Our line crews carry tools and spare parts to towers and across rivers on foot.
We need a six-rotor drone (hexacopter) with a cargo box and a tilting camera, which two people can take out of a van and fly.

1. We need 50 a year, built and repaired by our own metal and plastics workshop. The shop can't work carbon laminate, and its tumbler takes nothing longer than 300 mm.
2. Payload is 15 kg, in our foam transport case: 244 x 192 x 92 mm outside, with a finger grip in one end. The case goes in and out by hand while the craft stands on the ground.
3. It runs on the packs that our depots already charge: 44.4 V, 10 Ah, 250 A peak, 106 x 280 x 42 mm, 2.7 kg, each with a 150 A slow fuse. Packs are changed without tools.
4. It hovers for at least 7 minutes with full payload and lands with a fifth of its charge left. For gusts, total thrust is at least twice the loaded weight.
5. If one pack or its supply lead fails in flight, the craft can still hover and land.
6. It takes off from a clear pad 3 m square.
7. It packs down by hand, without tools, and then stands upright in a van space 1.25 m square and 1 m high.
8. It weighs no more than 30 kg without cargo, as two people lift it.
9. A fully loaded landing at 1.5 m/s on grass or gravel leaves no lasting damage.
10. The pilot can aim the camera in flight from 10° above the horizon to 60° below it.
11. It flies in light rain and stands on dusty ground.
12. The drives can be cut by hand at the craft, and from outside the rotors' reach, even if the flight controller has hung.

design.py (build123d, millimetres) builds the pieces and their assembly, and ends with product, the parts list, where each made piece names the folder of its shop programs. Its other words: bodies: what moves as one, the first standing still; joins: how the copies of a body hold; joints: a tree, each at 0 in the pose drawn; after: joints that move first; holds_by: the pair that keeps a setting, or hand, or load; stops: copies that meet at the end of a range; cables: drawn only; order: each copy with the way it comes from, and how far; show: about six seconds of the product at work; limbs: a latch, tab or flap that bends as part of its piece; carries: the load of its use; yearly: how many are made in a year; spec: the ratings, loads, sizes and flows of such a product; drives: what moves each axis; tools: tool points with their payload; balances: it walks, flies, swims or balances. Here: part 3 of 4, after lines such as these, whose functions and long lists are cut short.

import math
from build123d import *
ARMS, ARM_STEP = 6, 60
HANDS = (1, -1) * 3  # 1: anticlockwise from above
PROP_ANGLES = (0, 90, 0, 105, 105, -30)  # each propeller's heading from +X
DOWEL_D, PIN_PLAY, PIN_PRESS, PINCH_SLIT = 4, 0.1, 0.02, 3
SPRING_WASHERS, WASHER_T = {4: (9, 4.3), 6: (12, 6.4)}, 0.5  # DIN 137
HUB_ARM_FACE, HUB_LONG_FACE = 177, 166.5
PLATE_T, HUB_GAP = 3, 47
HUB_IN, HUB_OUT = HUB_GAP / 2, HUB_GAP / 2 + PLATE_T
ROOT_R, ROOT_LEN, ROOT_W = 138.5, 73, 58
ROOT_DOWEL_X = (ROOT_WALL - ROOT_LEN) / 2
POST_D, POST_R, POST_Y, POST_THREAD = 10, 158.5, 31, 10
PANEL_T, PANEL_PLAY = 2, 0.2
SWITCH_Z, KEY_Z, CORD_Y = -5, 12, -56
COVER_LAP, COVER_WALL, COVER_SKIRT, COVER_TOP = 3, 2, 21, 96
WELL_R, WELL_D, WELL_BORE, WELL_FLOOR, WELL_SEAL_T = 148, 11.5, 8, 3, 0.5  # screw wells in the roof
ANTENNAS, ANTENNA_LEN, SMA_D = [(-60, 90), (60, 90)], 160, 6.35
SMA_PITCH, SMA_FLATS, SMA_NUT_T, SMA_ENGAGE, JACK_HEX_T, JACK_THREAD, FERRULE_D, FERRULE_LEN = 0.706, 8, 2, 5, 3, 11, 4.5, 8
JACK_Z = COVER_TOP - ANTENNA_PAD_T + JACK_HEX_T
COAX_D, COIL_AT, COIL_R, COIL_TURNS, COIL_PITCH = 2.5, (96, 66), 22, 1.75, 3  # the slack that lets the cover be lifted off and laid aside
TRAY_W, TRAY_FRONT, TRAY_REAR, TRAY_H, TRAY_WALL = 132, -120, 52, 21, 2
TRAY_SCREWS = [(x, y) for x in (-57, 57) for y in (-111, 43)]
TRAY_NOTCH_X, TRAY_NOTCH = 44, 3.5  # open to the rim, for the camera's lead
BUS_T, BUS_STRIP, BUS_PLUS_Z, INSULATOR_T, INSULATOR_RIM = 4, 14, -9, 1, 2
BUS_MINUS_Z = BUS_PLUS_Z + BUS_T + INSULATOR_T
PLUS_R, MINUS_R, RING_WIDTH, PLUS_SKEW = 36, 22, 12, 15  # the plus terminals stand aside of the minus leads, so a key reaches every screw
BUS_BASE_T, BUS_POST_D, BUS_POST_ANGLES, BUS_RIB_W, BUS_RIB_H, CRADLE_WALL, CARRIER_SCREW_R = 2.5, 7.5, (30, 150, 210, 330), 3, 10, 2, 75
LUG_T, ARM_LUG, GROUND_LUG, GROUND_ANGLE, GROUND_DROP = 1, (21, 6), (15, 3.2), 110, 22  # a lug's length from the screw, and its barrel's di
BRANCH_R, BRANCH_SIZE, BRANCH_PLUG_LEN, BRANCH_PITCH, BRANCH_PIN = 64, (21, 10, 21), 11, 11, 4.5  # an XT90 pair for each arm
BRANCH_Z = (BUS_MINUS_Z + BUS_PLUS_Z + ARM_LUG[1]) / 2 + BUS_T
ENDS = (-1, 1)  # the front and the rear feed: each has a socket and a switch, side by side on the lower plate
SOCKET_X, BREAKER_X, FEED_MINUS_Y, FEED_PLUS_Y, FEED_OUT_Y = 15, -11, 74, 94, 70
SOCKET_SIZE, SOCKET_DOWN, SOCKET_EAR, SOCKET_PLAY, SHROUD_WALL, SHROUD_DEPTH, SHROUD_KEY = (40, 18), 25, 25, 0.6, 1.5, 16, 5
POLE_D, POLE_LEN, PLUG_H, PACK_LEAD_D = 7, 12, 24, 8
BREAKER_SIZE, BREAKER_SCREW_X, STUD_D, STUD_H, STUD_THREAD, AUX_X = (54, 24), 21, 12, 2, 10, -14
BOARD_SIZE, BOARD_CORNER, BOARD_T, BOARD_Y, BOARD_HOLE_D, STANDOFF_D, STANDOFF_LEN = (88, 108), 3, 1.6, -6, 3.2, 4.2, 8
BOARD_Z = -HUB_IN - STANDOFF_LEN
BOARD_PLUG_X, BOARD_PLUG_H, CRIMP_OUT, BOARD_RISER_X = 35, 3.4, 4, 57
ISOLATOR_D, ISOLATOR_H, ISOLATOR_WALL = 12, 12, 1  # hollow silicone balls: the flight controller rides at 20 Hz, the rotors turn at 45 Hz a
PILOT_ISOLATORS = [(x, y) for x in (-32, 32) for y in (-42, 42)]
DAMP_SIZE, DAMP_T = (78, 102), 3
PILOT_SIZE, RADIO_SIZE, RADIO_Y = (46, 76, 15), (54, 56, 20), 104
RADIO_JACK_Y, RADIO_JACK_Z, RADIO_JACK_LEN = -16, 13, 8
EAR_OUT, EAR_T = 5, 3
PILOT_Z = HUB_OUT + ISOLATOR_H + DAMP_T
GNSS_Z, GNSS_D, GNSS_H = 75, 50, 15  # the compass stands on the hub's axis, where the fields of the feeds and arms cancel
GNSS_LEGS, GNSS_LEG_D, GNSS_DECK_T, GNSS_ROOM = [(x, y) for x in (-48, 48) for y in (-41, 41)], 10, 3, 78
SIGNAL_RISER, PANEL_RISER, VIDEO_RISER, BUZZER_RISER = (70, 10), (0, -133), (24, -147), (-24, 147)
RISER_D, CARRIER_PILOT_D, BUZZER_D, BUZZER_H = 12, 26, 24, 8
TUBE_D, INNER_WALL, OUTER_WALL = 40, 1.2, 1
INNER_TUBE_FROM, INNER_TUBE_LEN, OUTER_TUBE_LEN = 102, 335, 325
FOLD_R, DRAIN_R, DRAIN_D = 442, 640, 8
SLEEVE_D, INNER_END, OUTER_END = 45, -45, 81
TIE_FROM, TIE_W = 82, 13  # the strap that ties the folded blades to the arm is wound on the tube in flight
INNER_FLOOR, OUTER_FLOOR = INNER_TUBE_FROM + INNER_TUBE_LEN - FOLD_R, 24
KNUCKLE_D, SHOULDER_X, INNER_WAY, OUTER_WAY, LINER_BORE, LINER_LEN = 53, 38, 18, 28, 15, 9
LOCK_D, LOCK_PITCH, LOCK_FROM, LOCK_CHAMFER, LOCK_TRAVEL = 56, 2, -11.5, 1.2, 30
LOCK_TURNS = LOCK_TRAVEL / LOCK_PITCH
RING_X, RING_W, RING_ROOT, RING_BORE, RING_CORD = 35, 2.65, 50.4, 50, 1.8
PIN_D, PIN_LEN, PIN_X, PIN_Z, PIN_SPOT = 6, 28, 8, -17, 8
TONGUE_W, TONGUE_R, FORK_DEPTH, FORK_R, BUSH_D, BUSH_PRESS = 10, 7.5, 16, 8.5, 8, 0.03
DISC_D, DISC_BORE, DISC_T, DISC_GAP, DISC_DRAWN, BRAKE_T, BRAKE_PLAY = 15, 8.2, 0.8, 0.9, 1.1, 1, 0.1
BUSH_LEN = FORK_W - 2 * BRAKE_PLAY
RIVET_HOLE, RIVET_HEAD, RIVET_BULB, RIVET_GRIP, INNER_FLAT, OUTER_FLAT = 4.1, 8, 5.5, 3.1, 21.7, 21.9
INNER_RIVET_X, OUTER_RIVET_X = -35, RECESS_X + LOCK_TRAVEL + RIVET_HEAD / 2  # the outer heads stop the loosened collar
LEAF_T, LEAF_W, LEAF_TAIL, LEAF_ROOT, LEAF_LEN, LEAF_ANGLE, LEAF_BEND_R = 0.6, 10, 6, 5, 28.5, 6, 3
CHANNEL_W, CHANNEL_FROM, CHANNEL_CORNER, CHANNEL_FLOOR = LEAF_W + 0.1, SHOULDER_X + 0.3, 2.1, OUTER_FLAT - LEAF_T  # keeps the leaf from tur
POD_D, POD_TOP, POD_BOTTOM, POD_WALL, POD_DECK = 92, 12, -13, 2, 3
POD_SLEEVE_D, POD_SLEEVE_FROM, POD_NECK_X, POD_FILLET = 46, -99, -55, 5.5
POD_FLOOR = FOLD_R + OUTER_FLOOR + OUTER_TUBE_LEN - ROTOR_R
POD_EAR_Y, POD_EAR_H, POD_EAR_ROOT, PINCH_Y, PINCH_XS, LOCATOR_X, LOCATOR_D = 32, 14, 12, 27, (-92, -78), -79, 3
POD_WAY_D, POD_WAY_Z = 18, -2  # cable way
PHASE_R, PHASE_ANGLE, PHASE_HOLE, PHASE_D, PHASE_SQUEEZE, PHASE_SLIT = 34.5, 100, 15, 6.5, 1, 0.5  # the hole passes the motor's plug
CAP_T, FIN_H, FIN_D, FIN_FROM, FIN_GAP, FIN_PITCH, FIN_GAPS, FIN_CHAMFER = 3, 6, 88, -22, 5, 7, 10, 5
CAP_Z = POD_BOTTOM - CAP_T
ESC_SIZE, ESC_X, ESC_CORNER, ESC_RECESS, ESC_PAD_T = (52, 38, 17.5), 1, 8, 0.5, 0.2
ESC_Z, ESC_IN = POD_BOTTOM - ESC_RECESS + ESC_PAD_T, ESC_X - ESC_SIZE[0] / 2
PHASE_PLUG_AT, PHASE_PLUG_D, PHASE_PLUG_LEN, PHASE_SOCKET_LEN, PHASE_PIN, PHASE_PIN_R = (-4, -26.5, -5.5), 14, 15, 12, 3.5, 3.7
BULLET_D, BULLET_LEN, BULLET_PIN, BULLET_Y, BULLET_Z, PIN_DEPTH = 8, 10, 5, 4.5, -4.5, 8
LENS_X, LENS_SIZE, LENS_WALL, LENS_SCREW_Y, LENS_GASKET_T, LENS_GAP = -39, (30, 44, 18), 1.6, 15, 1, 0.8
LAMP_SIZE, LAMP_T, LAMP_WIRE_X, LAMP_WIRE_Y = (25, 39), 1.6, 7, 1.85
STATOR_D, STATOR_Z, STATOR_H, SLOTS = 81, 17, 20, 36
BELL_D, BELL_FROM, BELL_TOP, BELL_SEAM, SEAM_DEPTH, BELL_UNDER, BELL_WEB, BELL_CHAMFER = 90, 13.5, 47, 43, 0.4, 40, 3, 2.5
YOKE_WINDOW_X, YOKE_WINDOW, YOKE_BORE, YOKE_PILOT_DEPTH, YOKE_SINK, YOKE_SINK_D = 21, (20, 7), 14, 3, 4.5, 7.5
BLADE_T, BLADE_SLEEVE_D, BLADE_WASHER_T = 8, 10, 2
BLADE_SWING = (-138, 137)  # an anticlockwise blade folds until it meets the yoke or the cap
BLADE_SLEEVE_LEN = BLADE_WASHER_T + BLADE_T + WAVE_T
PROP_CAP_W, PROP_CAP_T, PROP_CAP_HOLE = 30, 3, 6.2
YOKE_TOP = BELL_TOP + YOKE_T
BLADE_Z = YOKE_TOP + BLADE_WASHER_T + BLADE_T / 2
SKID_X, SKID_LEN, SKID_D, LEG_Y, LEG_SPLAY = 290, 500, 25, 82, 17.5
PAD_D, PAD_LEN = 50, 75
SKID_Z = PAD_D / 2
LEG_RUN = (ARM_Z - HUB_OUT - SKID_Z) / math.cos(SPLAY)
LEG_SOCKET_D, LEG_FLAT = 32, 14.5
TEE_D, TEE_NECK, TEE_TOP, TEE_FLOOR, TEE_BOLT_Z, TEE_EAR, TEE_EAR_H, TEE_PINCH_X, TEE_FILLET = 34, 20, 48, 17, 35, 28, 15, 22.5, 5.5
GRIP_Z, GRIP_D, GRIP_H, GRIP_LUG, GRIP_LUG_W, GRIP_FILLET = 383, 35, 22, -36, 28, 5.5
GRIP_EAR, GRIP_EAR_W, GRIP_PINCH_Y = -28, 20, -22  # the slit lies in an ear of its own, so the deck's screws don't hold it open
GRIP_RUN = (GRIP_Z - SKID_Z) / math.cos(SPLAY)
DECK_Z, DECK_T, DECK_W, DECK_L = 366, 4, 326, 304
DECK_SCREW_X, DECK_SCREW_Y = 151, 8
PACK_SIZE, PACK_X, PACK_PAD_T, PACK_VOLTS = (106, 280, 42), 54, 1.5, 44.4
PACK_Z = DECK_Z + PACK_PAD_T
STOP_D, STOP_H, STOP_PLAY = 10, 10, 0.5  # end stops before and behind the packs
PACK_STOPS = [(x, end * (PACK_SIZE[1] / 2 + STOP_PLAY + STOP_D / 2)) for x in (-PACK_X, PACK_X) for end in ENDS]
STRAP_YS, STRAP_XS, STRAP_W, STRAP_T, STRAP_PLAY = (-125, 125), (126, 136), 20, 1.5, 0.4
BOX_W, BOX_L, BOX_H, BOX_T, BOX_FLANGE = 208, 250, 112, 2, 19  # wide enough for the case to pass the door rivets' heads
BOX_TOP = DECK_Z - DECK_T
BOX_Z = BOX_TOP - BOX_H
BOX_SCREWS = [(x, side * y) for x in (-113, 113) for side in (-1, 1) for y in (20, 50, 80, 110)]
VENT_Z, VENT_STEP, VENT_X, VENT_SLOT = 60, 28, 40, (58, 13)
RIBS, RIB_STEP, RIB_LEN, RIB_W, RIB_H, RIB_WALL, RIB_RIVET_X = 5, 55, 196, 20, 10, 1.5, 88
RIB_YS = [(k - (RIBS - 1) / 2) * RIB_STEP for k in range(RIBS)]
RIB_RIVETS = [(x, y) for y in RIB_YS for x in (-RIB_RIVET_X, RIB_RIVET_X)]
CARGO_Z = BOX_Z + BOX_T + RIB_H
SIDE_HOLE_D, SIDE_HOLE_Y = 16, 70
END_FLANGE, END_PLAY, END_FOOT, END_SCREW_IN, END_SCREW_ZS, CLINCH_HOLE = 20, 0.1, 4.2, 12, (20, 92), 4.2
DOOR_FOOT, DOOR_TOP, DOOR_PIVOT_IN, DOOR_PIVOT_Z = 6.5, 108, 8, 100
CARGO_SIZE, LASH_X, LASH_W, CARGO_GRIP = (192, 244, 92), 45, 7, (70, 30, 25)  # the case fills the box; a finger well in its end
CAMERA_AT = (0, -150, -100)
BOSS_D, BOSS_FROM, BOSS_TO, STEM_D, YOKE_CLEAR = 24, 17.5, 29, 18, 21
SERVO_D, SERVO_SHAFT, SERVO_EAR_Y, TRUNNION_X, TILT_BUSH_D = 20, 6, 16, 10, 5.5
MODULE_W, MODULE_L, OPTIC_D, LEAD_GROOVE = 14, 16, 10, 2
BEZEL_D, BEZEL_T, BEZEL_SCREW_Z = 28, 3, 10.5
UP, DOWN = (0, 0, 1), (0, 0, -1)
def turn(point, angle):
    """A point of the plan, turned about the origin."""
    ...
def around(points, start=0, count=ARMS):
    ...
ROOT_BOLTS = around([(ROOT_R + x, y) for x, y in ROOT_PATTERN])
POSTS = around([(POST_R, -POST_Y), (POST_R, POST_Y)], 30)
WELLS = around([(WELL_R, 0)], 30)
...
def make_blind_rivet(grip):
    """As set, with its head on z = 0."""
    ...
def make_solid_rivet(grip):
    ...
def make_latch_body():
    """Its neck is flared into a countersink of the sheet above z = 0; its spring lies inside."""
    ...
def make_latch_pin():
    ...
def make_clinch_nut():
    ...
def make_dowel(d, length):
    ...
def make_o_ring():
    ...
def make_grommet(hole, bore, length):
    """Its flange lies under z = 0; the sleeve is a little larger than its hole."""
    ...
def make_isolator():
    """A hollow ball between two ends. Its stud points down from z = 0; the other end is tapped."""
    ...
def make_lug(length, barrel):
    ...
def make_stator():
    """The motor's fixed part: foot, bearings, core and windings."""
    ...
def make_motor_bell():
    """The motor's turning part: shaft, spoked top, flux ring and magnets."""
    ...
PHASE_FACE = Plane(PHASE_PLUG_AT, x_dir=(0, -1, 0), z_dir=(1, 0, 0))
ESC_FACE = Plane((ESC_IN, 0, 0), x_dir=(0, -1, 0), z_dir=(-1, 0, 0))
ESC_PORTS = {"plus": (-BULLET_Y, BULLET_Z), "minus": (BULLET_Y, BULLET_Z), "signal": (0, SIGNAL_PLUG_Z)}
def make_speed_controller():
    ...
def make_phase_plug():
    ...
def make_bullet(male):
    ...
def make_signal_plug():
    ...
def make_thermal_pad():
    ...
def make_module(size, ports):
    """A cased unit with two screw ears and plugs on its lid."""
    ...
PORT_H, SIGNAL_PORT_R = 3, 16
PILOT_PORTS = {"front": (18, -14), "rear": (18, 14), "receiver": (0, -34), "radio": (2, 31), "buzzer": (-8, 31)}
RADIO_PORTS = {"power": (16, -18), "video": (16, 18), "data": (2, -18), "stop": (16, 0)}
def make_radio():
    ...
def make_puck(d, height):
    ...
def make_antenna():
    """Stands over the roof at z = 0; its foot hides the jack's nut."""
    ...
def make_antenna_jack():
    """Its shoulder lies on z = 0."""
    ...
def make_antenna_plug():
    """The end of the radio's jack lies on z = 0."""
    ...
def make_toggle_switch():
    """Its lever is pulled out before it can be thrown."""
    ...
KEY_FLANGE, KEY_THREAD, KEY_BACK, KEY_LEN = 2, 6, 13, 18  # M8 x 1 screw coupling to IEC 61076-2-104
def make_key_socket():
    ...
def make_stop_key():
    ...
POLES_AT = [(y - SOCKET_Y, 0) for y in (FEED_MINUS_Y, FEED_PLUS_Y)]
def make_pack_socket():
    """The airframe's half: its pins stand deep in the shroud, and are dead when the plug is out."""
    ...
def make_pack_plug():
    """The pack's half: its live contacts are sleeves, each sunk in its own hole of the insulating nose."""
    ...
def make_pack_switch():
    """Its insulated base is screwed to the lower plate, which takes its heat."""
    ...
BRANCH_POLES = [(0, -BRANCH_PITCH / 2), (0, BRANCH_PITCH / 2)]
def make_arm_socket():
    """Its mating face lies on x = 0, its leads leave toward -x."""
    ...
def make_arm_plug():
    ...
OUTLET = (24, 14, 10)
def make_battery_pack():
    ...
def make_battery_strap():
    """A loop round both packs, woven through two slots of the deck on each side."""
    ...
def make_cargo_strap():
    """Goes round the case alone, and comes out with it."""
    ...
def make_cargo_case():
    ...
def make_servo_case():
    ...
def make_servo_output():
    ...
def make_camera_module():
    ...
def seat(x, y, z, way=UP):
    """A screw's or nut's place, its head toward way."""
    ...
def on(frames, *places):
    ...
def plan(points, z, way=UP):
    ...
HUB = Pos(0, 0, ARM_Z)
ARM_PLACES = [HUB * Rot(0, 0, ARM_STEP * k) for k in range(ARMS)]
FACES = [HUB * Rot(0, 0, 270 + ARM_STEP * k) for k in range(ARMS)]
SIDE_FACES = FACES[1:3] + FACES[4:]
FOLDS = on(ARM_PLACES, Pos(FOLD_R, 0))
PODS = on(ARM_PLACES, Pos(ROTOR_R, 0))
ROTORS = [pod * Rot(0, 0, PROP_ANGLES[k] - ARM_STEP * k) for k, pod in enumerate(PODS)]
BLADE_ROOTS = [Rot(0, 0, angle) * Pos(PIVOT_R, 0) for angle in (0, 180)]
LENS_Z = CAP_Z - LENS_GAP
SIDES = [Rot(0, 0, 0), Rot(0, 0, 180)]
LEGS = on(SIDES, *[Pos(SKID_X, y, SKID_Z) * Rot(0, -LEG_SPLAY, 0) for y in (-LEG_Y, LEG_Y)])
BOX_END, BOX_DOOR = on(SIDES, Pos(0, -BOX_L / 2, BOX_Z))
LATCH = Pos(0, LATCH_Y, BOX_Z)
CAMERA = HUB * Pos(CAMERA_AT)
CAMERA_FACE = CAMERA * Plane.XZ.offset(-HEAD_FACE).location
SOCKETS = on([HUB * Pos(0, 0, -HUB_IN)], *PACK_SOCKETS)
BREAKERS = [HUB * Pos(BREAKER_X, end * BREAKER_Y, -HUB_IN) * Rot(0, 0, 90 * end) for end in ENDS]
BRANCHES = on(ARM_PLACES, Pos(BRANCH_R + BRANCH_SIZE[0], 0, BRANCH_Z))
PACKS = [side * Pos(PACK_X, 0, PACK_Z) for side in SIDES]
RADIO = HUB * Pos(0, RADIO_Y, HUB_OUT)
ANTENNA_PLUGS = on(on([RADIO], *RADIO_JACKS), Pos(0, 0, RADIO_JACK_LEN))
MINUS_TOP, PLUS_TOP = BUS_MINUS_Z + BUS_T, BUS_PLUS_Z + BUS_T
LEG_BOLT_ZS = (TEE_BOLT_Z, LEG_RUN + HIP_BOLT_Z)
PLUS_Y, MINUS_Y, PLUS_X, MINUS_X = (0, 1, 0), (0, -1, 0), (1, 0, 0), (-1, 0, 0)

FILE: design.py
CATCHES = on(FOLDS, Plane((OUTER_RIVET_X, CHANNEL_FLOOR, 0), x_dir=MINUS_X, z_dir=PLUS_Y).location)


def lug_place(arm, r, skew, z):
    """An arm's lug on its bus, turned toward the arm's socket."""
    x, y = turn((r, 0), skew)
    return arm * Pos(x, y, z) * Rot(0, 0, math.degrees(math.atan2(-y, BRANCH_R - x)))


def beside_tongue(out):
    return [Plane((PIN_X, side * (TONGUE_W / 2 + out), PIN_Z), x_dir=PLUS_X, z_dir=(0, side, 0)).location for side in (-1, 1)]


PLUS_LUGS = [lug_place(arm, PLUS_R, skew, PLUS_TOP) for arm, skew in zip(ARM_PLACES, PLUS_SKEWS)]
MINUS_LUGS = [lug_place(arm, MINUS_R, 0, MINUS_TOP) for arm in ARM_PLACES]
GROUND_LUGS = [HUB * Pos(*tap, MINUS_TOP) * Rot(0, 0, end * GROUND_ANGLE) for end, tap in zip(ENDS, GROUND_TAPS)]
LUG_TOPS = on(PLUS_LUGS + MINUS_LUGS + GROUND_LUGS, Pos(0, 0, LUG_T))
FEED_TOPS = [HUB * Pos(x, end * y, PLUS_TOP) for x, y in ((SOCKET_X, FEED_PLUS_Y), (BREAKER_X, FEED_PLUS_Y), (BREAKER_X, FEED_OUT_Y)) for end in ENDS]
PILLARS = [HUB * Pos(*feed, BUS_PLUS_Z) for feed in MINUS_FEEDS]
PILLAR_TOPS = on(PILLARS, Pos(0, 0, PILLAR_H + BUS_T))

# Through bolts take nylon-insert nuts, terminal screws have spring washers, and other screws in metal are set in threadlocker
SCREWS = {
    "Root bolt": ("ISO4762", 5, 60), "Post screw": ("ISO7380", 4, 10), "Panel screw": ("ISO4762", 3, 10), "Cover screw": ("ISO4762", 3, 6), "Tray screw": ("ISO4762", 3, 6),
    "Carrier screw": ("TAPPING", 2.9, 9.5), "Bus screw": ("TAPPING", 2.9, 13), "Terminal screw": ("ISO7380", 4, 6), "Board screw": ("ISO7380", 3, 6),
    "Feed screw": ("ISO4762", 6, 12), "Pillar screw": ("ISO4762", 6, 18), "Socket screw": ("ISO7380", 3, 6), "Switch screw": ("ISO7380", 3, 8),
    "Stand screw": ("ISO4762", 3, 6), "Unit screw": ("ISO7380", 3, 6), "Isolator screw": ("ISO7380", 3, 6),
    "Pod pinch screw": ("ISO4762", 4, 14), "Pod locator": ("ISO7380", LOCATOR_D, 5), "Motor screw": ("ISO4762", 4, 10),
    "Cap screw": ("ISO4762", 3, 10), "Controller screw": ("ISO4762", 4, 16), "Lens screw": ("ISO4762", 3, 10), "Yoke screw": ("ISO4762", 4, 12),
    "Blade bolt": ("ISO7380", 6, 22), "Leg screw": ("ISO7380", 4, 10), "Leg bolt": ("ISO7380", 4, 35), "Tee pinch screw": ("ISO4762", 4, 14),
    "Clamp pinch screw": ("ISO4762", 4, 20), "Clamp locator": ("ISO7380", LOCATOR_D, 8), "Deck screw": ("ISO4762", 5, 14), "Box bolt": ("ISO7380", 4, 14),
    "Stop screw": ("ISO7380", 4, 14), "End screw": ("ISO7380", 3, 6), "Camera screw": ("TAPPING", 2.2, 9.5),
}


def copies(piece, places):
    return [place * piece for place in places]


def screws(name, places):
    return copies(make_screw(*SCREWS[name]), places)


if __name__ == "__main__":
    lock_nut = make_nut(4, 7, 3.2, 1.8)
    blade_places = on(ROTORS, *BLADE_ROOTS)
    end_seats = [seat(side * BOX_W / 2, END_SCREW_IN, z, (side, 0, 0)) for side in (-1, 1) for z in END_SCREW_ZS]
    washers = {size: make_ring(*ring, WASHER_T) for size, ring in SPRING_WASHERS.items()}
    on_washer = Pos(0, 0, WASHER_T)
    assembly = Compound(children=[
        HUB * Pos(0, 0, -HUB_OUT) * make_lower_plate(),  # Lower plate-1
        HUB * Pos(0, 0, HUB_IN) * make_upper_plate(),  # Upper plate-1
        *copies(make_grommet(RISER_D, 8, PLATE_T + 1), on([HUB], *plan(LOWER_RISERS, -HUB_IN, DOWN), *plan(UPPER_RISERS, HUB_OUT, DOWN))),  # Plate grommet
        *copies(make_root_block(), on(ARM_PLACES, Pos(ROOT_R, 0))),  # Root block
        *copies(make_dowel(DOWEL_D, 6), on(ARM_PLACES, Pos(ROOT_R + ROOT_DOWEL_X, 0, -HUB_IN))),  # Root dowel
        *screws("Root bolt", on([HUB], *plan(ROOT_BOLTS, HUB_OUT))),  # Root bolt
        *copies(make_nut(5, 8, 4.7, 1.5), on([HUB], *plan(ROOT_BOLTS, -HUB_OUT, DOWN))),  # Root nut
        *copies(make_spacer_post(), on(FACES, Pos(POST_R, -POST_Y), Pos(POST_R, POST_Y))),  # Spacer post
        *screws("Post screw", on([HUB], *plan(POSTS, -HUB_OUT, DOWN), *plan(POSTS, HUB_OUT))),  # Post screw
        FACES[0] * make_switch_panel(),  # Switch panel-1
        FACES[3] * make_buzzer_panel(),  # Buzzer panel-1
        *copies(make_side_panel(), SIDE_FACES),  # Side panel
        *screws("Panel screw", on(FACES, *[seat(HUB_LONG_FACE, y, 0, PLUS_X) for y in (-POST_Y, POST_Y)])),  # Panel screw
        FACES[0] * Plane.YZ.location * Pos(0, SWITCH_Z, HUB_LONG_FACE) * make_toggle_switch(),  # Arming switch-1
        FACES[0] * seat(HUB_LONG_FACE, 0, SWITCH_Z, PLUS_X) * make_nut(6, 10, 3),  # Switch nut-1
        FACES[0] * seat(HUB_LONG_FACE, 0, KEY_Z, PLUS_X) * make_key_socket(),  # Key socket-1
        FACES[0] * seat(HUB_LONG_FACE - PANEL_T, 0, KEY_Z, MINUS_X) * make_nut(8, 13, 4),  # Key socket nut-1
        FACES[0] * seat(HUB_LONG_FACE, 0, KEY_Z, PLUS_X) * make_stop_key(),  # Stop key-1
        HUB * make_cover(),  # Cover-1
        HUB * Pos(0, 0, HUB_OUT) * make_cover_gasket(),  # Cover gasket-1
        *copies(make_ring(7, 3.2, WELL_SEAL_T), on([HUB], *plan(WELLS, HUB_OUT + WELL_FLOOR, DOWN))),  # Well seal
        *screws("Cover screw", on([HUB], *plan(WELLS, HUB_OUT + WELL_FLOOR))),  # Cover screw
        *copies(make_antenna(), on([HUB], *plan(ANTENNAS, COVER_TOP))),  # Antenna
        *copies(make_antenna_jack(), on([HUB], *[Pos(x, y, JACK_Z) for x, y in ANTENNAS])),  # Antenna jack
        *copies(make_nut(SMA_D, SMA_FLATS, SMA_NUT_T), on([HUB], *plan(ANTENNAS, COVER_TOP))),  # Antenna nut
        *copies(make_antenna_plug(), ANTENNA_PLUGS),  # Antenna plug
        HUB * make_belly_tray(),  # Belly tray-1
        *screws("Tray screw", on([HUB], *plan(TRAY_SCREWS, -HUB_OUT - WELL_FLOOR, DOWN))),  # Tray screw

        *copies(make_ring(STANDOFF_D, 3, STANDOFF_LEN), on([HUB], *plan(STANDOFFS, -HUB_IN, DOWN))),  # Board standoff
        HUB * Pos(0, BOARD_Y, BOARD_Z) * Rot(180, 0, 0) * make_power_board(),  # Power board-1
        *screws("Board screw", on([HUB], *plan(STANDOFFS, BOARD_Z - BOARD_T, DOWN))),  # Board screw
        HUB * make_bus_carrier(),  # Bus carrier-1
        *screws("Carrier screw", on([HUB], *plan(CARRIER_SCREWS, -HUB_OUT, DOWN))),  # Carrier screw
        *copies(make_pack_socket(), SOCKETS),  # Pack socket
        *screws("Socket screw", on([HUB], *plan(SOCKET_SCREWS, EAR_T - HUB_IN))),  # Socket screw
        *copies(make_pack_plug(), on(SOCKETS, Pos(0, 0, -SOCKET_DOWN))),  # Pack plug
        *copies(make_pack_switch(), BREAKERS),  # Pack switch
        *screws("Switch screw", on([HUB], *plan(BREAKER_SCREWS, -HUB_OUT, DOWN))),  # Switch screw
        *copies(make_feed_link(), [HUB * Pos((SOCKET_X + BREAKER_X) / 2, end * FEED_PLUS_Y, BUS_PLUS_Z) for end in ENDS]),  # Feed link
        *copies(make_feed_pillar(), PILLARS),  # Feed pillar
        HUB * Pos(0, 0, BUS_MINUS_Z) * make_minus_bus(),  # Minus bus-1
        HUB * Pos(0, 0, BUS_PLUS_Z) * make_plus_bus(),  # Plus bus-1
        HUB * Pos(0, 0, PLUS_TOP) * make_bus_insulator(),  # Bus insulator-1
        *screws("Bus screw", on([HUB], *plan(PLUS_POSTS, PLUS_TOP), *plan(MINUS_POSTS, MINUS_TOP))),  # Bus screw
        *copies(washers[6], FEED_TOPS + PILLAR_TOPS),  # Feed washer
        *screws("Feed screw", on(FEED_TOPS, on_washer)),  # Feed screw
        *screws("Pillar screw", on(PILLAR_TOPS, on_washer)),  # Pillar screw
        *copies(make_arm_socket(), BRANCHES),  # Arm socket
        *copies(make_arm_plug(), BRANCHES),  # Arm plug
        *copies(make_lug(*ARM_LUG), PLUS_LUGS + MINUS_LUGS),  # Arm lug
        *copies(make_lug(*GROUND_LUG), GROUND_LUGS),  # Ground lug
        *copies(washers[4], LUG_TOPS),  # Terminal washer
        *screws("Terminal screw", on(LUG_TOPS, on_washer)),  # Terminal screw
        *copies(make_isolator(), on([HUB], *plan(PILOT_ISOLATORS, HUB_OUT), *plan(CAMERA_STUDS, -HUB_OUT, DOWN))),  # Isolator
        *screws("Isolator screw", on([HUB], *plan(PILOT_ISOLATORS, PILOT_Z), *plan(CAMERA_STUDS, -HUB_OUT - ISOLATOR_H - EAR_T, DOWN))),  # Isolator screw
        HUB * Pos(0, 0, PILOT_Z - DAMP_T) * make_damping_plate(),  # Damping plate-1
        HUB * Pos(0, 0, PILOT_Z) * make_module(PILOT_SIZE, [*PILOT_PORTS.values(), *around([(SIGNAL_PORT_R, 0)])]),  # Flight controller-1
        RADIO * make_radio(),  # Radio-1
        *screws("Unit screw", on([HUB], *plan(PILOT_SCREWS, PILOT_Z + EAR_T), *plan(RADIO_SCREWS, HUB_OUT + EAR_T))),  # Unit screw
        HUB * make_receiver_stand(),  # Receiver stand-1
        *screws("Stand screw", on([HUB], *plan(GNSS_LEGS, HUB_OUT + WELL_FLOOR))),  # Stand screw
        HUB * Pos(0, 0, GNSS_Z) * make_puck(GNSS_D, GNSS_H),  # Satellite receiver-1
        FACES[3] * seat(HUB_LONG_FACE + 2 - BUZZER_H, 0, 0, PLUS_X) * make_puck(BUZZER_D, BUZZER_H),  # Buzzer-1

        *copies(make_inner_tube(), on(ARM_PLACES, Pos(INNER_TUBE_FROM, 0))),  # Inner tube
        *copies(make_inner_socket(), FOLDS),  # Inner socket
        *copies(make_o_ring(), on(FOLDS, seat(RING_X, 0, 0, PLUS_X))),  # Collar seal
        *copies(make_dowel(PIN_D, PIN_LEN), on(FOLDS, seat(PIN_X, -PIN_LEN / 2, PIN_Z, PLUS_Y))),  # Hinge pin
        *copies(make_ring(BUSH_D + BUSH_PRESS, PIN_D + 0.04, BUSH_LEN), on(FOLDS, seat(PIN_X, -BUSH_LEN / 2, PIN_Z, PLUS_Y))),  # Hinge bush
        *copies(make_disc_spring(), on(FOLDS, *beside_tongue(0))),  # Hinge spring
        *copies(make_friction_plate(), on(FOLDS, *beside_tongue(DISC_GAP))),  # Friction plate
        *copies(make_grommet(INNER_WAY, LINER_BORE, LINER_LEN), on(FOLDS, seat(INNER_FLOOR, 0, 0, PLUS_X))),  # Fold grommet
        *copies(make_outer_socket(), FOLDS),  # Outer socket
        *copies(make_lock_collar(), FOLDS),  # Lock collar
        *copies(make_catch_leaf(), CATCHES),  # Catch leaf
        *copies(make_blind_rivet(RIVET_GRIP), on(FOLDS, *[seat(x, side * y, 0, (0, side, 0)) for x, y in ((INNER_RIVET_X, INNER_FLAT), (OUTER_RIVET_X, OUTER_FLAT)) for side in (-1, 1)])),  # Fold rivet
        *copies(make_outer_tube(), on(FOLDS, Pos(OUTER_FLOOR, 0))),  # Outer tube
        *copies(make_ring(SLEEVE_D, TUBE_D, TIE_W), on(FOLDS, seat(TIE_FROM, 0, 0, PLUS_X))),  # Blade strap

        *copies(make_pod_housing(), PODS),  # Pod housing
        *copies(make_grommet(POD_WAY_D, LINER_BORE, 17), on(PODS, seat(POD_FLOOR, 0, POD_WAY_Z, PLUS_X))),  # Pod grommet
        *copies(make_grommet(LAMP_WAY_D, 5.5, CAP_T), on(PODS, seat(LENS_X + LAMP_WIRE_X, 0, POD_BOTTOM, DOWN))),  # Lamp grommet
        *copies(make_phase_seal(), on(PODS, Pos(*PHASE_AT, POD_TOP - POD_DECK))),  # Phase seal
        *screws("Pod pinch screw", on(PODS, *plan([(x, PINCH_Y) for x in PINCH_XS], POD_EAR_H / 2))),  # Pod pinch screw
        *screws("Pod locator", on(PODS, seat(LOCATOR_X, -POD_SLEEVE_D / 2, 0, MINUS_Y))),  # Pod locator
        *copies(make_pod_cap(), PODS),  # Pod cap
        *screws("Cap screw", on(PODS, *plan(CAP_SCREWS, CAP_Z, DOWN))),  # Cap screw
        *copies(make_thermal_pad(), on(PODS, Pos(0, 0, POD_BOTTOM - ESC_RECESS))),  # Thermal pad
        *copies(make_speed_controller(), PODS),  # Speed controller
        *copies(make_phase_plug(), on(PODS, PHASE_FACE.location)),  # Phase plug
        *copies(make_bullet(False), on(PODS, ESC_FACE.location * Pos(ESC_PORTS["plus"]))),  # Plus plug
        *copies(make_bullet(True), on(PODS, ESC_FACE.location * Pos(ESC_PORTS["minus"]))),  # Minus plug
        *copies(make_signal_plug(), on(PODS, ESC_FACE.location * Pos(ESC_PORTS["signal"]))),  # Signal plug
        *screws("Controller screw", on(PODS, seat(0, 0, CAP_Z - FIN_H, DOWN))),  # Controller screw
        *copies(make_lens_gasket(), on(PODS, Pos(LENS_X, 0, LENS_Z))),  # Lens gasket
        *copies(make_lamp_board(), on(PODS, Pos(LENS_X, 0, LENS_Z) * Rot(180, 0, 0))),  # Lamp board
        *copies(make_lamp_lens(), on(PODS, Pos(LENS_X, 0, LENS_Z))),  # Lamp lens
        *screws("Lens screw", on(PODS, *plan([(LENS_X, y) for _, y in LENS_SCREWS], LENS_Z - LENS_BOSS, DOWN))),  # Lens screw
        *screws("Motor screw", on(PODS, *plan(MOTOR_SCREWS, POD_TOP - POD_DECK, DOWN))),  # Motor screw
        *copies(make_stator(), PODS),  # Stator
        *copies(make_motor_bell(), ROTORS),  # Motor bell

        *copies(make_prop_yoke(), on(ROTORS, Pos(0, 0, BELL_TOP))),  # Propeller yoke
        *screws("Yoke screw", on(ROTORS, *plan(PROP_SCREWS, YOKE_TOP - YOKE_SINK))),  # Yoke screw
        *copies(make_blade_sleeve(), on(blade_places, Pos(0, 0, YOKE_TOP))),  # Blade sleeve
        *copies(make_ring(20, 10.5, BLADE_WASHER_T), on(blade_places, Pos(0, 0, YOKE_TOP))),  # Blade washer
        *copies(make_blade(1), on(on(ROTORS[0::2], *BLADE_ROOTS), Pos(0, 0, BLADE_Z))),  # Blade CCW
        *copies(make_blade(-1), on(on(ROTORS[1::2], *BLADE_ROOTS), Pos(0, 0, BLADE_Z))),  # Blade CW
        *copies(make_wave_washer(20, BLADE_SLEEVE_D + 0.2), on(blade_places, Pos(0, 0, BLADE_Z + BLADE_T / 2))),  # Blade spring
        *copies(make_prop_cap(), on(ROTORS, Pos(0, 0, YOKE_TOP + BLADE_SLEEVE_LEN))),  # Propeller cap
        *screws("Blade bolt", on(blade_places, Pos(0, 0, YOKE_TOP + BLADE_SLEEVE_LEN + PROP_CAP_T))),  # Blade bolt

        *copies(make_leg_socket(), on(LEGS, Pos(0, 0, LEG_RUN))),  # Leg socket
        *screws("Leg screw", on([HUB], *plan(HIP_SCREWS, -HUB_IN))),  # Leg screw
        *copies(make_leg_strut(), on(LEGS, Pos(0, 0, TEE_FLOOR))),  # Leg strut
        *screws("Leg bolt", on(LEGS, *[seat(0, -LEG_FLAT, z, MINUS_Y) for z in LEG_BOLT_ZS])),  # Leg bolt
        *copies(lock_nut, on(LEGS, *[seat(0, LEG_FLAT, z, PLUS_Y) for z in LEG_BOLT_ZS])),  # Leg nut
        *copies(make_skid_tee(), LEGS),  # Skid tee
        *screws("Tee pinch screw", on(LEGS, seat(TEE_PINCH_X, 0, -TEE_EAR_H / 2, DOWN))),  # Tee pinch screw
        *copies(make_skid_tube(), on(SIDES, Pos(SKID_X, 0, SKID_Z))),  # Skid tube
        *copies(make_skid_pad(), on(SIDES, *[Pos(SKID_X, end * (SKID_LEN - PAD_LEN) / 2, SKID_Z) for end in (-1, 1)])),  # Skid pad
        *copies(make_deck_clamp(), on(LEGS, Pos(0, 0, GRIP_RUN))),  # Deck clamp
        *screws("Clamp pinch screw", on(LEGS, seat(GRIP_EAR_W / 2, GRIP_PINCH_Y, GRIP_RUN, PLUS_X))),  # Clamp pinch screw
        *screws("Clamp locator", on(LEGS, seat(0, GRIP_D / 2, GRIP_RUN, PLUS_Y))),  # Clamp locator

        Pos(0, 0, BOX_TOP) * make_deck(),  # Deck-1
        *screws("Deck screw", plan(DECK_SCREWS, BOX_TOP, DOWN)),  # Deck screw
        *copies(make_ring(STOP_D, 4.3, STOP_H), plan(PACK_STOPS, DECK_Z)),  # Pack stop
        *screws("Stop screw", plan(PACK_STOPS, DECK_Z + STOP_H)),  # Stop screw
        Pos(0, 0, BOX_Z) * make_cargo_box(),  # Cargo box-1
        *copies(make_floor_rib(), [Pos(0, y, CARGO_Z - RIB_H / 2) for y in RIB_YS]),  # Floor rib
        *copies(make_blind_rivet(BOX_T + RIB_WALL), plan(RIB_RIVETS, BOX_Z, DOWN)),  # Rib rivet
        *screws("Box bolt", plan(BOX_SCREWS, DECK_Z)),  # Box bolt
        *copies(lock_nut, plan(BOX_SCREWS, BOX_TOP - BOX_T, DOWN)),  # Box nut
        BOX_END * make_box_end(),  # Box end-1
        *copies(make_clinch_nut(), on([BOX_END], *[seat(side * (END_HALF - BOX_T), END_SCREW_IN, z, (-side, 0, 0)) for side in (-1, 1) for z in END_SCREW_ZS])),  # Clinch nut
        *screws("End screw", on([BOX_END], *end_seats)),  # End screw
        BOX_DOOR * make_box_door(),  # Box door-1
        *copies(washers[4], [seat(side * DOOR_HALF, DOOR_PIVOT[0], BOX_Z + DOOR_PIVOT_Z, (side, 0, 0)) for side in (-1, 1)]),  # Door washer
        *copies(make_solid_rivet(DOOR_GRIP), [seat(side * BOX_W / 2, DOOR_PIVOT[0], BOX_Z + DOOR_PIVOT_Z, (side, 0, 0)) for side in (-1, 1)]),  # Door rivet
        LATCH * make_latch_body(),  # Latch body-1
        LATCH * make_latch_pin(),  # Latch pin-1
        Pos(0, 0, CARGO_Z) * make_cargo_case(),  # Cargo case-1
        *copies(make_cargo_strap(), [Pos(x, 0, CARGO_Z) for x in (-LASH_X, LASH_X)]),  # Cargo strap
        *copies(make_battery_pad(), on(PACKS, Pos(0, 0, -PACK_PAD_T))),  # Battery pad
        *copies(make_battery_pack(), PACKS),  # Battery pack
        *copies(make_battery_strap(), [Pos(0, y) for y in STRAP_YS]),  # Battery strap

        CAMERA * make_camera_yoke(),  # Camera yoke-1
        CAMERA * make_camera_shell(),  # Camera shell-1
        CAMERA_FACE * make_camera_module(),  # Camera module-1
        CAMERA_FACE * make_camera_bezel(),  # Camera bezel-1
        CAMERA * make_servo_case(),  # Tilt servo case-1
        CAMERA * make_servo_output(),  # Tilt servo output-1
        CAMERA * seat(-TRUNNION_X, 0, 0, MINUS_X) * make_dowel(DOWEL_D, 16),  # Tilt pin-1
        CAMERA * seat(-BOSS_FROM, 0, 0, MINUS_X) * make_ring(TILT_BUSH_D, DOWEL_D + 0.04, 8),  # Tilt bush-1
        *screws("Camera screw", [*on([CAMERA_FACE], *plan(BEZEL_SCREWS, BEZEL_T)), CAMERA * seat(BOSS_TO + 1.5, SERVO_EAR_Y, 0, PLUS_X)]),  # Camera screw
    ])


# ================================================================ product
def named(piece, first, count=1):
    return [f"{piece}-{first + i + 1}" for i in range(count)]


def of(piece, k, each=1):
    """The copies of a piece that belong to arm or leg k."""
    return named(piece, k * each, each)


def one(piece, k):
    return f"{piece}-{k + 1}"


def point(frame, *xyz):
    return [round(v, 3) for v in (frame * Pos(*xyz)).position]


def heading(frame, way):
    return [round(v, 6) for v in (frame * Pos(*way)).position - frame.position]


def put(what, way=None, travel=None, frame=Pos(), **more):
    step = {"put": [what] if isinstance(what, str) else what, **more}
    return {**step, "from": heading(frame, way), "travel": travel} if way else step


def blade_name(k, side):
    return f"Blade {'CW' if k % 2 else 'CCW'}-{k // 2 * 2 + side + 1}"


def cable(d, colour, *legs):
    """A cable through corners, each rounded to a little over three diameters. A leg is (body, frame, corners)."""
    spots = [(body, Vector(point(frame, *p))) for body, frame, corners in legs for p in corners]
    ways = [(b[1] - a[1]).normalized() for a, b in zip(spots, spots[1:])]
    marks = [(*spots[0], ways[0])]
    for (body, corner), before, after in zip(spots[1:], ways, ways[1:]):
        angle = before.get_angle(after)
        reach = 3.1 * d * math.tan(math.radians(angle / 2))
        marks += [(body, corner - before * reach, before), (body, corner + after * reach, after)] if angle > 20 else [(body, corner, (before + after).normalized())]
    marks.append((*spots[-1], ways[-1]))
    return {"d": d, "finish": colour, "through": [[body, [round(v, 2) for v in p], [round(v, 4) for v in way]] for body, p, way in marks]}


RED, BLACK, WHITE = "red plastic", "black rubber", "white plastic"
PILOT_TOP, RADIO_TOP = PILOT_Z + PILOT_SIZE[2] + PORT_H, HUB_OUT + RADIO_SIZE[2] + PORT_H
WIRE_D, SIGNAL_D, BRAID_D = 4.5, 3, 11
BUNDLE = {RED: (-0.6, -2.4), BLACK: (-0.6, 2.4), WHITE: (3.2, 0)}  # across the arm


def slack(start, count, lane, step=42, swing=12):
    """Waves in a tube, which pay out when the arm folds or the pod's cap is lowered."""
    y, z = lane
    return [(start, y, z), *[(start + step * (i + 0.5), y + swing * (-1) ** i, z) for i in range(count)], (start + step * count, y, z)]


def arm_cables(k):
    arm, pod, outer = ARM_PLACES[k], PODS[k], f"arm {k + 1}"
    plug_end, lift = BRANCH_R + BRANCH_SIZE[0] + BRANCH_PLUG_LEN, PILOT_TOP + 10
    starts, found = {WHITE: [(SIGNAL_PORT_R, 0, PILOT_TOP), (SIGNAL_PORT_R, 0, lift), (*SIGNAL_RISER, lift), (*SIGNAL_RISER, 0), (plug_end + 4, SIGNAL_RISER[1], 0)]}, []
    for lug, (_, pole), colour in zip((PLUS_LUGS[k], MINUS_LUGS[k]), BRANCH_POLES, (RED, BLACK)):
        z = BRANCH_Z + pole
        found.append(cable(WIRE_D, colour, ("frame", lug, [(ARM_LUG[0], 0, ARM_LUG[1] / 2)]), ("frame", arm, [(BRANCH_R, 0, z)])))
        starts[colour] = [(plug_end, 0, z), (plug_end + 6, 0, z)]
    for d, colour, port in ((WIRE_D, RED, "plus"), (WIRE_D, BLACK, "minus"), (SIGNAL_D, WHITE, "signal")):
        lane, (across, z) = BUNDLE[colour], ESC_PORTS[port]
        twist = [(x, y, rise + POD_WAY_Z * share) for x, share in ((POD_SLEEVE_FROM, 0), (LOCATOR_X, 0.5), (POD_FLOOR, 1)) for y, rise in [turn(lane, 90 * share)]]
        found.append(cable(d, colour, ("frame", arm, [*starts[colour], (plug_end + 24, *lane), *slack(130, 6, lane), (FOLD_R + INNER_FLOOR, *lane)]),
                           (outer, arm, [(FOLD_R + OUTER_FLOOR, *lane), *slack(FOLD_R + TIE_FROM + TIE_W, 4, lane)]),
                           (outer, pod, [*twist, (POD_FLOOR + 12, *twist[-1][1:]), (ESC_IN - BULLET_LEN, -across, z)])))
    # A stiff braided sleeve holds the three together through the fold, and pushes their slack back into the tubes as the arm is raised
    found.append(cable(BRAID_D, "black fabric", ("frame", arm, [(FOLD_R + INNER_END, 0, 0), (FOLD_R + INNER_FLOOR, 0, 0)]), (outer, arm, [(FOLD_R + OUTER_FLOOR, 0, 0), (FOLD_R + OUTER_END, 0, 0)])))
    # The motor's three leads lie in one sleeve, in a loop round the controller, so they are plugged by hand with the cap held under the pod
    (x, y, z), lane, drop = PHASE_PLUG_AT, ESC_X + ESC_SIZE[0] / 2 + 5, turn((PHASE_R, 0), PHASE_ANGLE + 1)
    found.append(cable(PHASE_D, BLACK, (outer, pod, [(*drop, STATOR_Z - 2), (*drop, z), (lane, ESC_SIZE[1] / 2 + 3, z), (lane, y, z), (x + PHASE_PLUG_LEN, y, z)])))
    for y, colour in ((-LAMP_WIRE_Y, RED), (LAMP_WIRE_Y, BLACK)):
        x = LENS_X + LAMP_WIRE_X
        found.append(cable(1.2, colour, (outer, pod, [(ESC_IN, y, POD_BOTTOM + 3), (x, y, POD_BOTTOM + 3), (x, y, LENS_Z)])))
    return found


def pack_cables(k):
    found, lie = [], PACK_SIZE[2] + OUTLET[2] / 2
    for (pole, _), lane, run, colour in zip(POLES_AT, (-5, 5), (18, 34), (BLACK, RED)):
        x, y, plug_z = point(SOCKETS[k], pole, 0, -SOCKET_DOWN - PLUG_H)
        found.append(cable(PACK_LEAD_D, colour, ("frame", PACKS[k], [(lane, -OUTLET[1] / 2, lie), (lane, -OUTLET[1] / 2 - run, lie)]), ("frame", Pos(), [(x, y, PACK_Z + lie), (x, y, plug_z)])))
    return found

def hub_cables():
    def run(d, colour, *corners):
        return cable(d, colour, ("frame", HUB, corners))

    def pilot(port, z):
        return [(*PILOT_PORTS[port], z), (*PILOT_PORTS[port], PILOT_TOP)]

    def radio(port, z):
        x, y = RADIO_PORTS[port]
        return [(x, y + RADIO_Y, z), (x, y + RADIO_Y, RADIO_TOP)]

    def rise(spot, aside, *levels):
        return [(spot[0] + aside, spot[1], z) for z in levels]

    def board(plug, aside=0):
        """From a plug at the board's edge out to its riser."""
        x, y = RISERS[plug]
        return [(math.copysign(BOARD_PLUG_X + CRIMP_OUT, x), y + aside, plug_z), (x, y + aside, plug_z)]

    plug_z, servo_z, floor_z, lane, low, middle, high = BOARD_Z - BOARD_T - BOARD_PLUG_H, CAMERA_AT[2] + SERVO_D / 2, -17, 63, 56, 62, PILOT_TOP + 10
    panel_y, (vx, vy), (rx, ry) = -HUB_LONG_FACE, VIDEO_RISER, RISERS["radio"]
    near, far, toggle_y, key_y = BREAKER_Y - BREAKER_SIZE[0] / 2, BREAKER_Y + BREAKER_SIZE[0] / 2, panel_y + PANEL_T + 16, panel_y + KEY_BACK
    lug_z, over_rib, notch_z = GROUND_LUG[1] / 2, BUS_RIB_H - HUB_IN + 2, -HUB_OUT - TRAY_NOTCH / 2
    found = []
    for end, plug, lug in zip(ENDS, ("front", "rear"), GROUND_LUGS):
        found += [cable(2, BLACK, ("frame", lug, [(GROUND_LUG[0], 0, lug_z), (GROUND_DROP, 0, lug_z), (GROUND_DROP, 0, BUS_PLUS_Z - STUD_H - MINUS_TOP)])),
                  run(3, RED, (AUX_X, end * near, over_rib - 2), (AUX_X, end * (near - 8), over_rib), (-32, end * 43, over_rib), (*RISERS[plug], over_rib), *board(plug)[::-1])]
    found += [run(3, RED, *board("pilot"), (*RISERS["pilot"], high), *pilot("front", high)),
              run(3, RED, *board("radio", -2), (rx, ry - 2, high), *pilot("rear", high)),
              run(3, RED, *board("radio", 2), (rx, ry + 2, middle), (rx, 58, middle), *radio("power", middle)),
              run(2.5, RED, *board("camera"), (BOARD_RISER_X, -75, plug_z), (TRAY_NOTCH_X, -100, notch_z), (TRAY_NOTCH_X, TRAY_FRONT - 8, notch_z), (vx, vy - 6, plug_z), (vx, vy - 6, servo_z)),
              run(2.5, RED, (vx, vy, servo_z), (vx, vy, middle), (lane, -110, middle), (lane, 70, middle), *radio("video", middle)),
              run(2.5, BLACK, (0, -GNSS_D / 2, GNSS_Z + 8), *pilot("receiver", GNSS_Z + 8)),
              run(3, BLACK, *pilot("radio", high)[::-1], *radio("data", high)),
              run(2, BLACK, (0, HUB_LONG_FACE + 2 - BUZZER_H, 0), (0, BUZZER_RISER[1], 0), *rise(BUZZER_RISER, 1.5, 0, high), (-8, 120, high), *pilot("buzzer", high))]
    # The two stop loops: radio, arming switch, stop key, and from there a pair to each pack switch
    found += [run(2, WHITE, (4, toggle_y, SWITCH_Z), *rise(PANEL_RISER, 2, SWITCH_Z, low), (lane, -90, low), (lane, 65, low), *radio("stop", low)),
              run(2, WHITE, (1, toggle_y, SWITCH_Z), (1, toggle_y + 8, SWITCH_Z), (1, toggle_y + 8, KEY_Z - 1.5), (1, key_y, KEY_Z - 1.5)),
              run(2, WHITE, (-1.5, key_y, KEY_Z - 1), (-3, key_y + 14, KEY_Z - 1), (BREAKER_X, -far - 12, floor_z), (BREAKER_X, -far, floor_z)),
              run(2, WHITE, (0, key_y, KEY_Z + 1.5), *rise(PANEL_RISER, -2, KEY_Z + 1.5, low), (-lane, -90, low), (-lane, 65, low), *rise(BUZZER_RISER, -1.5, low, floor_z),
                  (BREAKER_X, far + 12, floor_z), (BREAKER_X, far, floor_z))]
    # Each antenna's lead lies in a coil between the radio's plug and the jack in the roof
    start_z, steps = HUB_OUT + RADIO_JACK_Z, round(COIL_TURNS * 24)
    coil = [(COIL_AT[0] + u, COIL_AT[1] + v, start_z + COIL_PITCH * i / 24) for i in range(steps + 1) for u, v in [turn((0, COIL_R), -15 * i)]]
    for x, y in ANTENNAS:
        way = [(RADIO_SIZE[0] / 2 + RADIO_JACK_LEN + JACK_HEX_T + FERRULE_LEN, RADIO_Y + RADIO_JACK_Y, start_z), *coil, (coil[-1][0] - 2, coil[-1][1] + 10, coil[-1][2] + 1)]
        found.append(run(COAX_D, BLACK, *[(math.copysign(u, x), v, z) for u, v, z in way], (x, y, coil[-1][2] + 4), (x, y, JACK_Z - JACK_HEX_T - FERRULE_LEN)))
    found.append(run(2.5, "red fabric", (0, panel_y - KEY_LEN, KEY_Z), (0, panel_y - KEY_LEN - 11, KEY_Z), (CORD_Y, panel_y - 14, 0), (CORD_Y, panel_y + PANEL_T, 0)))  # the stop key's cord
    hole_z = BOX_Z + VENT_Z - VENT_STEP - SIDE_HOLE_D / 2 + 1
    found.append(cable(2, "white fabric", ("frame", Pos(), [(8 - DECK_SCREW_X, -LEG_Y, BOX_TOP), (-BOX_W / 2 - 7, -SIDE_HOLE_Y, hole_z), (BOX_T - BOX_W / 2, -SIDE_HOLE_Y, hole_z)])))  # the box's safety cord
    found.append(cable(1.5, BLACK, ("camera", CAMERA, [(TRUNNION_X + 6, 0, 0), (MODULE_W / 2, 0, 0)])))
    return found


POD_PLUGS = ("Phase plug", "Plus plug", "Minus plug", "Signal plug")


def arm_bodies(k):
    fixed = [("Outer socket", 1), ("Hinge pin", 1), ("Collar seal", 1), ("Catch leaf", 1), ("Outer tube", 1), ("Blade strap", 1), ("Pod housing", 1), ("Pod grommet", 1), ("Lamp grommet", 1),
             ("Phase seal", 1), ("Pod pinch screw", 2), ("Pod locator", 1), ("Pod cap", 1), ("Cap screw", 4), ("Thermal pad", 1), ("Speed controller", 1), ("Controller screw", 1),
             *[(plug, 1) for plug in POD_PLUGS], ("Lens gasket", 1), ("Lamp board", 1), ("Lamp lens", 1), ("Lens screw", 2), ("Motor screw", 4), ("Stator", 1)]
    turning = [("Motor bell", 1), ("Propeller yoke", 1), ("Yoke screw", 4), ("Blade sleeve", 2), ("Blade washer", 2), ("Blade spring", 2), ("Propeller cap", 1), ("Blade bolt", 2)]
    n = k + 1
    return {f"arm {n}": [c for piece, each in fixed for c in of(piece, k, each)] + of("Fold rivet", k, 4)[2:],
            f"collar {n}": of("Lock collar", k), f"rotor {n}": [c for piece, each in turning for c in of(piece, k, each)],
            f"blade {n}a": [blade_name(k, 0)], f"blade {n}b": [blade_name(k, 1)]}


def stowed(k):
    """The propeller stands across its arm with both blades laid back toward the hub."""
    n = k + 1
    return {f"rotor {n}": (90 - PROP_ANGLES[k] + ARM_STEP * k) % 360, f"blade {n}a": 90, f"blade {n}b": -90}


def arm_joints(k):
    n, fold = k + 1, FOLDS[k]
    return [{"name": f"fold {n}", "type": "hinge", "on": "frame", "moves": f"arm {n}", "at": point(fold, PIN_X, 0, PIN_Z), "axis": heading(fold, PLUS_Y), "range": [0, 90],
             "after": {f"catch {n}": LEAF_ANGLE, f"lock {n}": 360 * LOCK_TURNS, **stowed(k)}, "holds_by": [one("Lock collar", k), one("Inner socket", k)]},
            {"name": f"lock {n}", "type": "screw", "on": f"arm {n}", "moves": f"collar {n}", "at": point(fold, 0, 0, 0), "axis": heading(fold, PLUS_X), "pitch": LOCK_PITCH,
             "range": [0, 360 * LOCK_TURNS], "after": {f"catch {n}": LEAF_ANGLE}, "comes_out": True},  # off its thread after five turns; it slides the rest
            {"name": f"rotor {n}", "type": "hinge", "on": f"arm {n}", "moves": f"rotor {n}", "at": point(PODS[k], 0, 0, STATOR_Z + STATOR_H / 2), "axis": list(UP)},
            *[{"name": f"blade {n}{letter}", "type": "hinge", "on": f"rotor {n}", "moves": f"blade {n}{letter}", "at": point(ROTORS[k] * BLADE_ROOTS[side], 0, 0, BLADE_Z),
               "axis": list(UP), "range": sorted(HANDS[k] * end for end in BLADE_SWING), "holds_by": [of("Blade spring", k, 2)[side], blade_name(k, side)]} for side, letter in enumerate("ab")]]


def arm_joins(k):
    pairs = [("Inner tube", "Root block", "glue"), ("Root dowel", "Root block", "press"), ("Inner tube", "Inner socket", "glue"), ("Outer tube", "Outer socket", "glue"),
             ("Hinge pin", "Outer socket", "press"), ("Hinge bush", "Inner socket", "press"), ("Fold grommet", "Inner socket", "press"), ("Outer tube", "Pod housing", "clamp"),
             ("Blade strap", "Outer tube", "tie"), ("Pod grommet", "Pod housing", "press"), ("Phase seal", "Pod housing", "press"), ("Lamp grommet", "Pod cap", "press"),
             ("Thermal pad", "Speed controller", "glue"),
             ("Arm plug", "Arm socket", "press"), *[(plug, "Speed controller", "press") for plug in POD_PLUGS]]  # held by their sprung contacts, and pulled by hand
    rivets = [[rivet, one(tube, k), "stake"] for rivet, tube in zip(of("Fold rivet", k, 4), ("Inner tube", "Inner tube", "Outer tube", "Outer tube"))]
    return [[one(a, k), one(b, k), how] for a, b, how in pairs] + rivets + [[one("Arm socket", k), "Bus carrier-1", "glue"]]


def leg_joins(k):
    strut, skid = one("Leg strut", k), one("Skid tube", k // 2)
    return [[strut, one("Leg socket", k), "glue"], [strut, one("Skid tee", k), "glue"], [one("Deck clamp", k), strut, "clamp"], [one("Skid tee", k), skid, "clamp"], [one("Skid pad", k), skid, "glue"]]


def arm_steps(k):
    n, arm = k + 1, ARM_PLACES[k]
    springs, plates, rivets = of("Hinge spring", k, 2), of("Friction plate", k, 2), of("Fold rivet", k, 4)
    return [
        {"group": f"pod cap {n}", "steps": [put(of("Pod cap", k)), put(of("Lamp grommet", k), UP, 10), put(of("Thermal pad", k), UP, 10), put(of("Speed controller", k), UP, 15), put(of("Controller screw", k), DOWN, 20),
                                            put(of("Lens gasket", k), DOWN, 15), put(of("Lamp board", k), DOWN, 15), put(of("Lamp lens", k), DOWN, 20), put(of("Lens screw", k, 2), DOWN, 25),
                                            put(of("Phase plug", k), PLUS_X, 15, arm), put([one(plug, k) for plug in POD_PLUGS[1:]], MINUS_X, 15, arm)]},
        {"group": f"pod {n}", "steps": [put(of("Pod housing", k)), put(of("Pod grommet", k), MINUS_X, 55, arm), put(of("Stator", k) + of("Motor bell", k), UP, 25), put(of("Motor screw", k, 4), DOWN, 45),
                                        put(of("Phase seal", k), DOWN, 30)]},
        # The fork is pressed on, and its ramps squeeze the friction plates onto their springs. The arm's harness is drawn in from the root, its small plugs first, before the pod's cap closes
        {"group": f"arm {n}", "steps": [put(of("Inner socket", k)), put(of("Hinge bush", k), PLUS_Y, 40, arm), put(of("Fold grommet", k), MINUS_X, 55, arm),
                                        *[put(pair[side], way, 10, arm) for pair in (springs, plates) for side, way in enumerate((MINUS_Y, PLUS_Y))],
                                        put(of("Outer socket", k), PLUS_X, 25, arm), put(of("Hinge pin", k), PLUS_Y, 45, arm), put(of("Collar seal", k), PLUS_X, 55, arm),
                                        put(of("Lock collar", k), PLUS_X, 100, arm), put(of("Inner tube", k), MINUS_X, 45, arm), put(of("Outer tube", k), PLUS_X, 65, arm),
                                        put(of("Catch leaf", k), PLUS_X, 50, arm), put(rivets[0::2], MINUS_Y, 15, arm), put(rivets[1::2], PLUS_Y, 15, arm),
                                        put(of("Root block", k), MINUS_X, 80, arm), put(of("Root dowel", k), DOWN, 10), put(of("Blade strap", k), in_place="wound"),
                                        put(f"@pod {n}", PLUS_X, 45, arm), put(of("Pod locator", k), MINUS_Y, 15, arm), put(of("Pod pinch screw", k, 2), UP, 35),
                                        put(f"@pod cap {n}", DOWN, 30), put(of("Cap screw", k, 4), DOWN, 20)]},
        put(of("Arm plug", k), PLUS_X, 15, arm), put(f"@arm {n}", UP, 80)]  # the arm is plugged in on its slack leads, then set down


def gear_steps(k):
    """Both legs of a side are built on their skid, which lines up the tees, and go to the hub while the glue is wet. The tees are pinched last."""
    side, leg, pads, tees = SIDES[k], LEGS[2 * k], of("Skid pad", k, 2), of("Skid tee", k, 2)
    on_skid = [put(pair[end], way, travel, side) for pair, travel in ((tees, 190), (pads, 80)) for end, way in enumerate((MINUS_Y, PLUS_Y))]
    return [{"group": f"gear {k + 1}", "steps": [put(of("Skid tube", k)), *on_skid, put(of("Leg strut", k, 2), UP, 40, leg), put(of("Deck clamp", k, 2), UP, 200, leg),
                                                 put(of("Clamp locator", k, 2), PLUS_Y, 15, leg), put(of("Leg socket", k, 2), UP, 40, leg),
                                                 put(of("Leg bolt", k, 4), MINUS_Y, 45, leg), put(of("Leg nut", k, 4), PLUS_Y, 15, leg)]},
            put(f"@gear {k + 1}", DOWN, 20), put(of("Leg screw", k, 8), UP, 15), put(of("Tee pinch screw", k, 2), DOWN, 25, leg)]


def prop_steps(k):
    return [put(of("Propeller yoke", k), UP, 10), put(of("Yoke screw", k, 4), UP, 20), put(of("Blade sleeve", k, 2), UP, 10), put(of("Blade washer", k, 2), UP, 15),
            put([blade_name(k, 0), blade_name(k, 1)], UP, 25), put(of("Blade spring", k, 2), UP, 10), put(of("Propeller cap", k), UP, 10), put(of("Blade bolt", k, 2), UP, 30)]


def all_of(piece, count):
    return named(piece, 0, count)


LOWER_GROMMETS, UPPER_GROMMETS = all_of("Plate grommet", len(LOWER_RISERS)), named("Plate grommet", len(LOWER_RISERS), len(UPPER_RISERS))
FLOOR_RIBS, RIB_RIVET_COPIES = all_of("Floor rib", RIBS), all_of("Rib rivet", len(RIB_RIVETS))
ORDER = [
    put("Lower plate-1"), put(all_of("Board standoff", 4), UP, 12), put(LOWER_GROMMETS, UP, 10), put(all_of("Spacer post", 12), UP, 10), put(all_of("Post screw", 12), DOWN, 15),
    *gear_steps(0), *gear_steps(1),
    put("Bus carrier-1", UP, 10), put(all_of("Carrier screw", 3), DOWN, 15), put(all_of("Arm socket", ARMS), UP, 15),
    put(all_of("Pack socket", 2), UP, 35), put(all_of("Socket screw", 4), UP, 25), put(all_of("Pack switch", 2), UP, 20), put(all_of("Switch screw", 4), DOWN, 15),
    put(["Plus bus-1", *all_of("Feed link", 2), *all_of("Feed pillar", 2)], UP, 30), put(all_of("Bus screw", 4), UP, 30), put(all_of("Feed washer", 6), UP, 25), put(all_of("Feed screw", 6), UP, 30),
    put(all_of("Arm lug", ARMS), UP, 25), put(all_of("Terminal washer", ARMS), UP, 25), put(all_of("Terminal screw", ARMS), UP, 25),
    put("Bus insulator-1", UP, 25), put("Minus bus-1", UP, 25), put(named("Bus screw", 4, 4), UP, 30), put(named("Feed washer", 6, 2), UP, 20), put(all_of("Pillar screw", 2), UP, 35),
    put(named("Arm lug", ARMS, ARMS) + all_of("Ground lug", 2), UP, 20), put(named("Terminal washer", ARMS, 8), UP, 20), put(named("Terminal screw", ARMS, 8), UP, 20),
    *[step for k in range(ARMS) for step in arm_steps(k)],
    {"group": "switch panel", "steps": [put("Switch panel-1"), put("Arming switch-1", PLUS_Y, 25), put("Switch nut-1", MINUS_Y, 20), put("Key socket-1", MINUS_Y, 20), put("Key socket nut-1", PLUS_Y, 20)]},
    {"group": "buzzer panel", "steps": [put("Buzzer panel-1"), put("Buzzer-1", PLUS_Y, 15)]},
    put("@switch panel", MINUS_Y, 30), put("@buzzer panel", PLUS_Y, 30), *[put(of("Side panel", k), PLUS_X, 20, face) for k, face in enumerate(SIDE_FACES)],
    *[put(of("Panel screw", k, 2), PLUS_X, 15, FACES[k]) for k in range(ARMS)],
    {"group": "upper plate", "steps": [put("Upper plate-1"), put(UPPER_GROMMETS, UP, 10)]},
    put("@upper plate", UP, 20), put(named("Post screw", 12, 12), UP, 15), put(all_of("Root bolt", 24), UP, 65), put(all_of("Root nut", 24), DOWN, 12),
    put(all_of("Isolator", 4), UP, 10), put("Damping plate-1", UP, 10), put(all_of("Isolator screw", 4), UP, 10), put(["Flight controller-1", "Radio-1"], UP, 20),
    put(all_of("Unit screw", 4), UP, 25), put("Receiver stand-1", UP, 55), put(all_of("Stand screw", 4), UP, 55), put("Satellite receiver-1", UP, 10),
    put("Power board-1", DOWN, 25), put(all_of("Board screw", 4), DOWN, 20),  # its five plugs go in from the sides, in the open
    put("Belly tray-1", DOWN, 25), put(all_of("Tray screw", 4), DOWN, 30),
    put(named("Isolator", 4, 4), DOWN, 10), put("Camera yoke-1", DOWN, 10), put(named("Isolator screw", 4, 4), DOWN, 10), put("Tilt bush-1", MINUS_X, 15),
    {"group": "camera head", "steps": [put("Camera shell-1"), put("Camera module-1", MINUS_Y, 20), put("Camera bezel-1", MINUS_Y, 10), put(all_of("Camera screw", 2), MINUS_Y, 15)]},
    put("@camera head", MINUS_Y, 40), put(["Tilt servo case-1", "Tilt servo output-1"], PLUS_X, 25), put("Camera screw-3", PLUS_X, 15), put("Tilt pin-1", MINUS_X, 25),
    {"group": "box end", "steps": [put("Box end-1"), *[put(named("Clinch nut", 2 * i, 2), way, 10) for i, way in enumerate((PLUS_X, MINUS_X))]]},
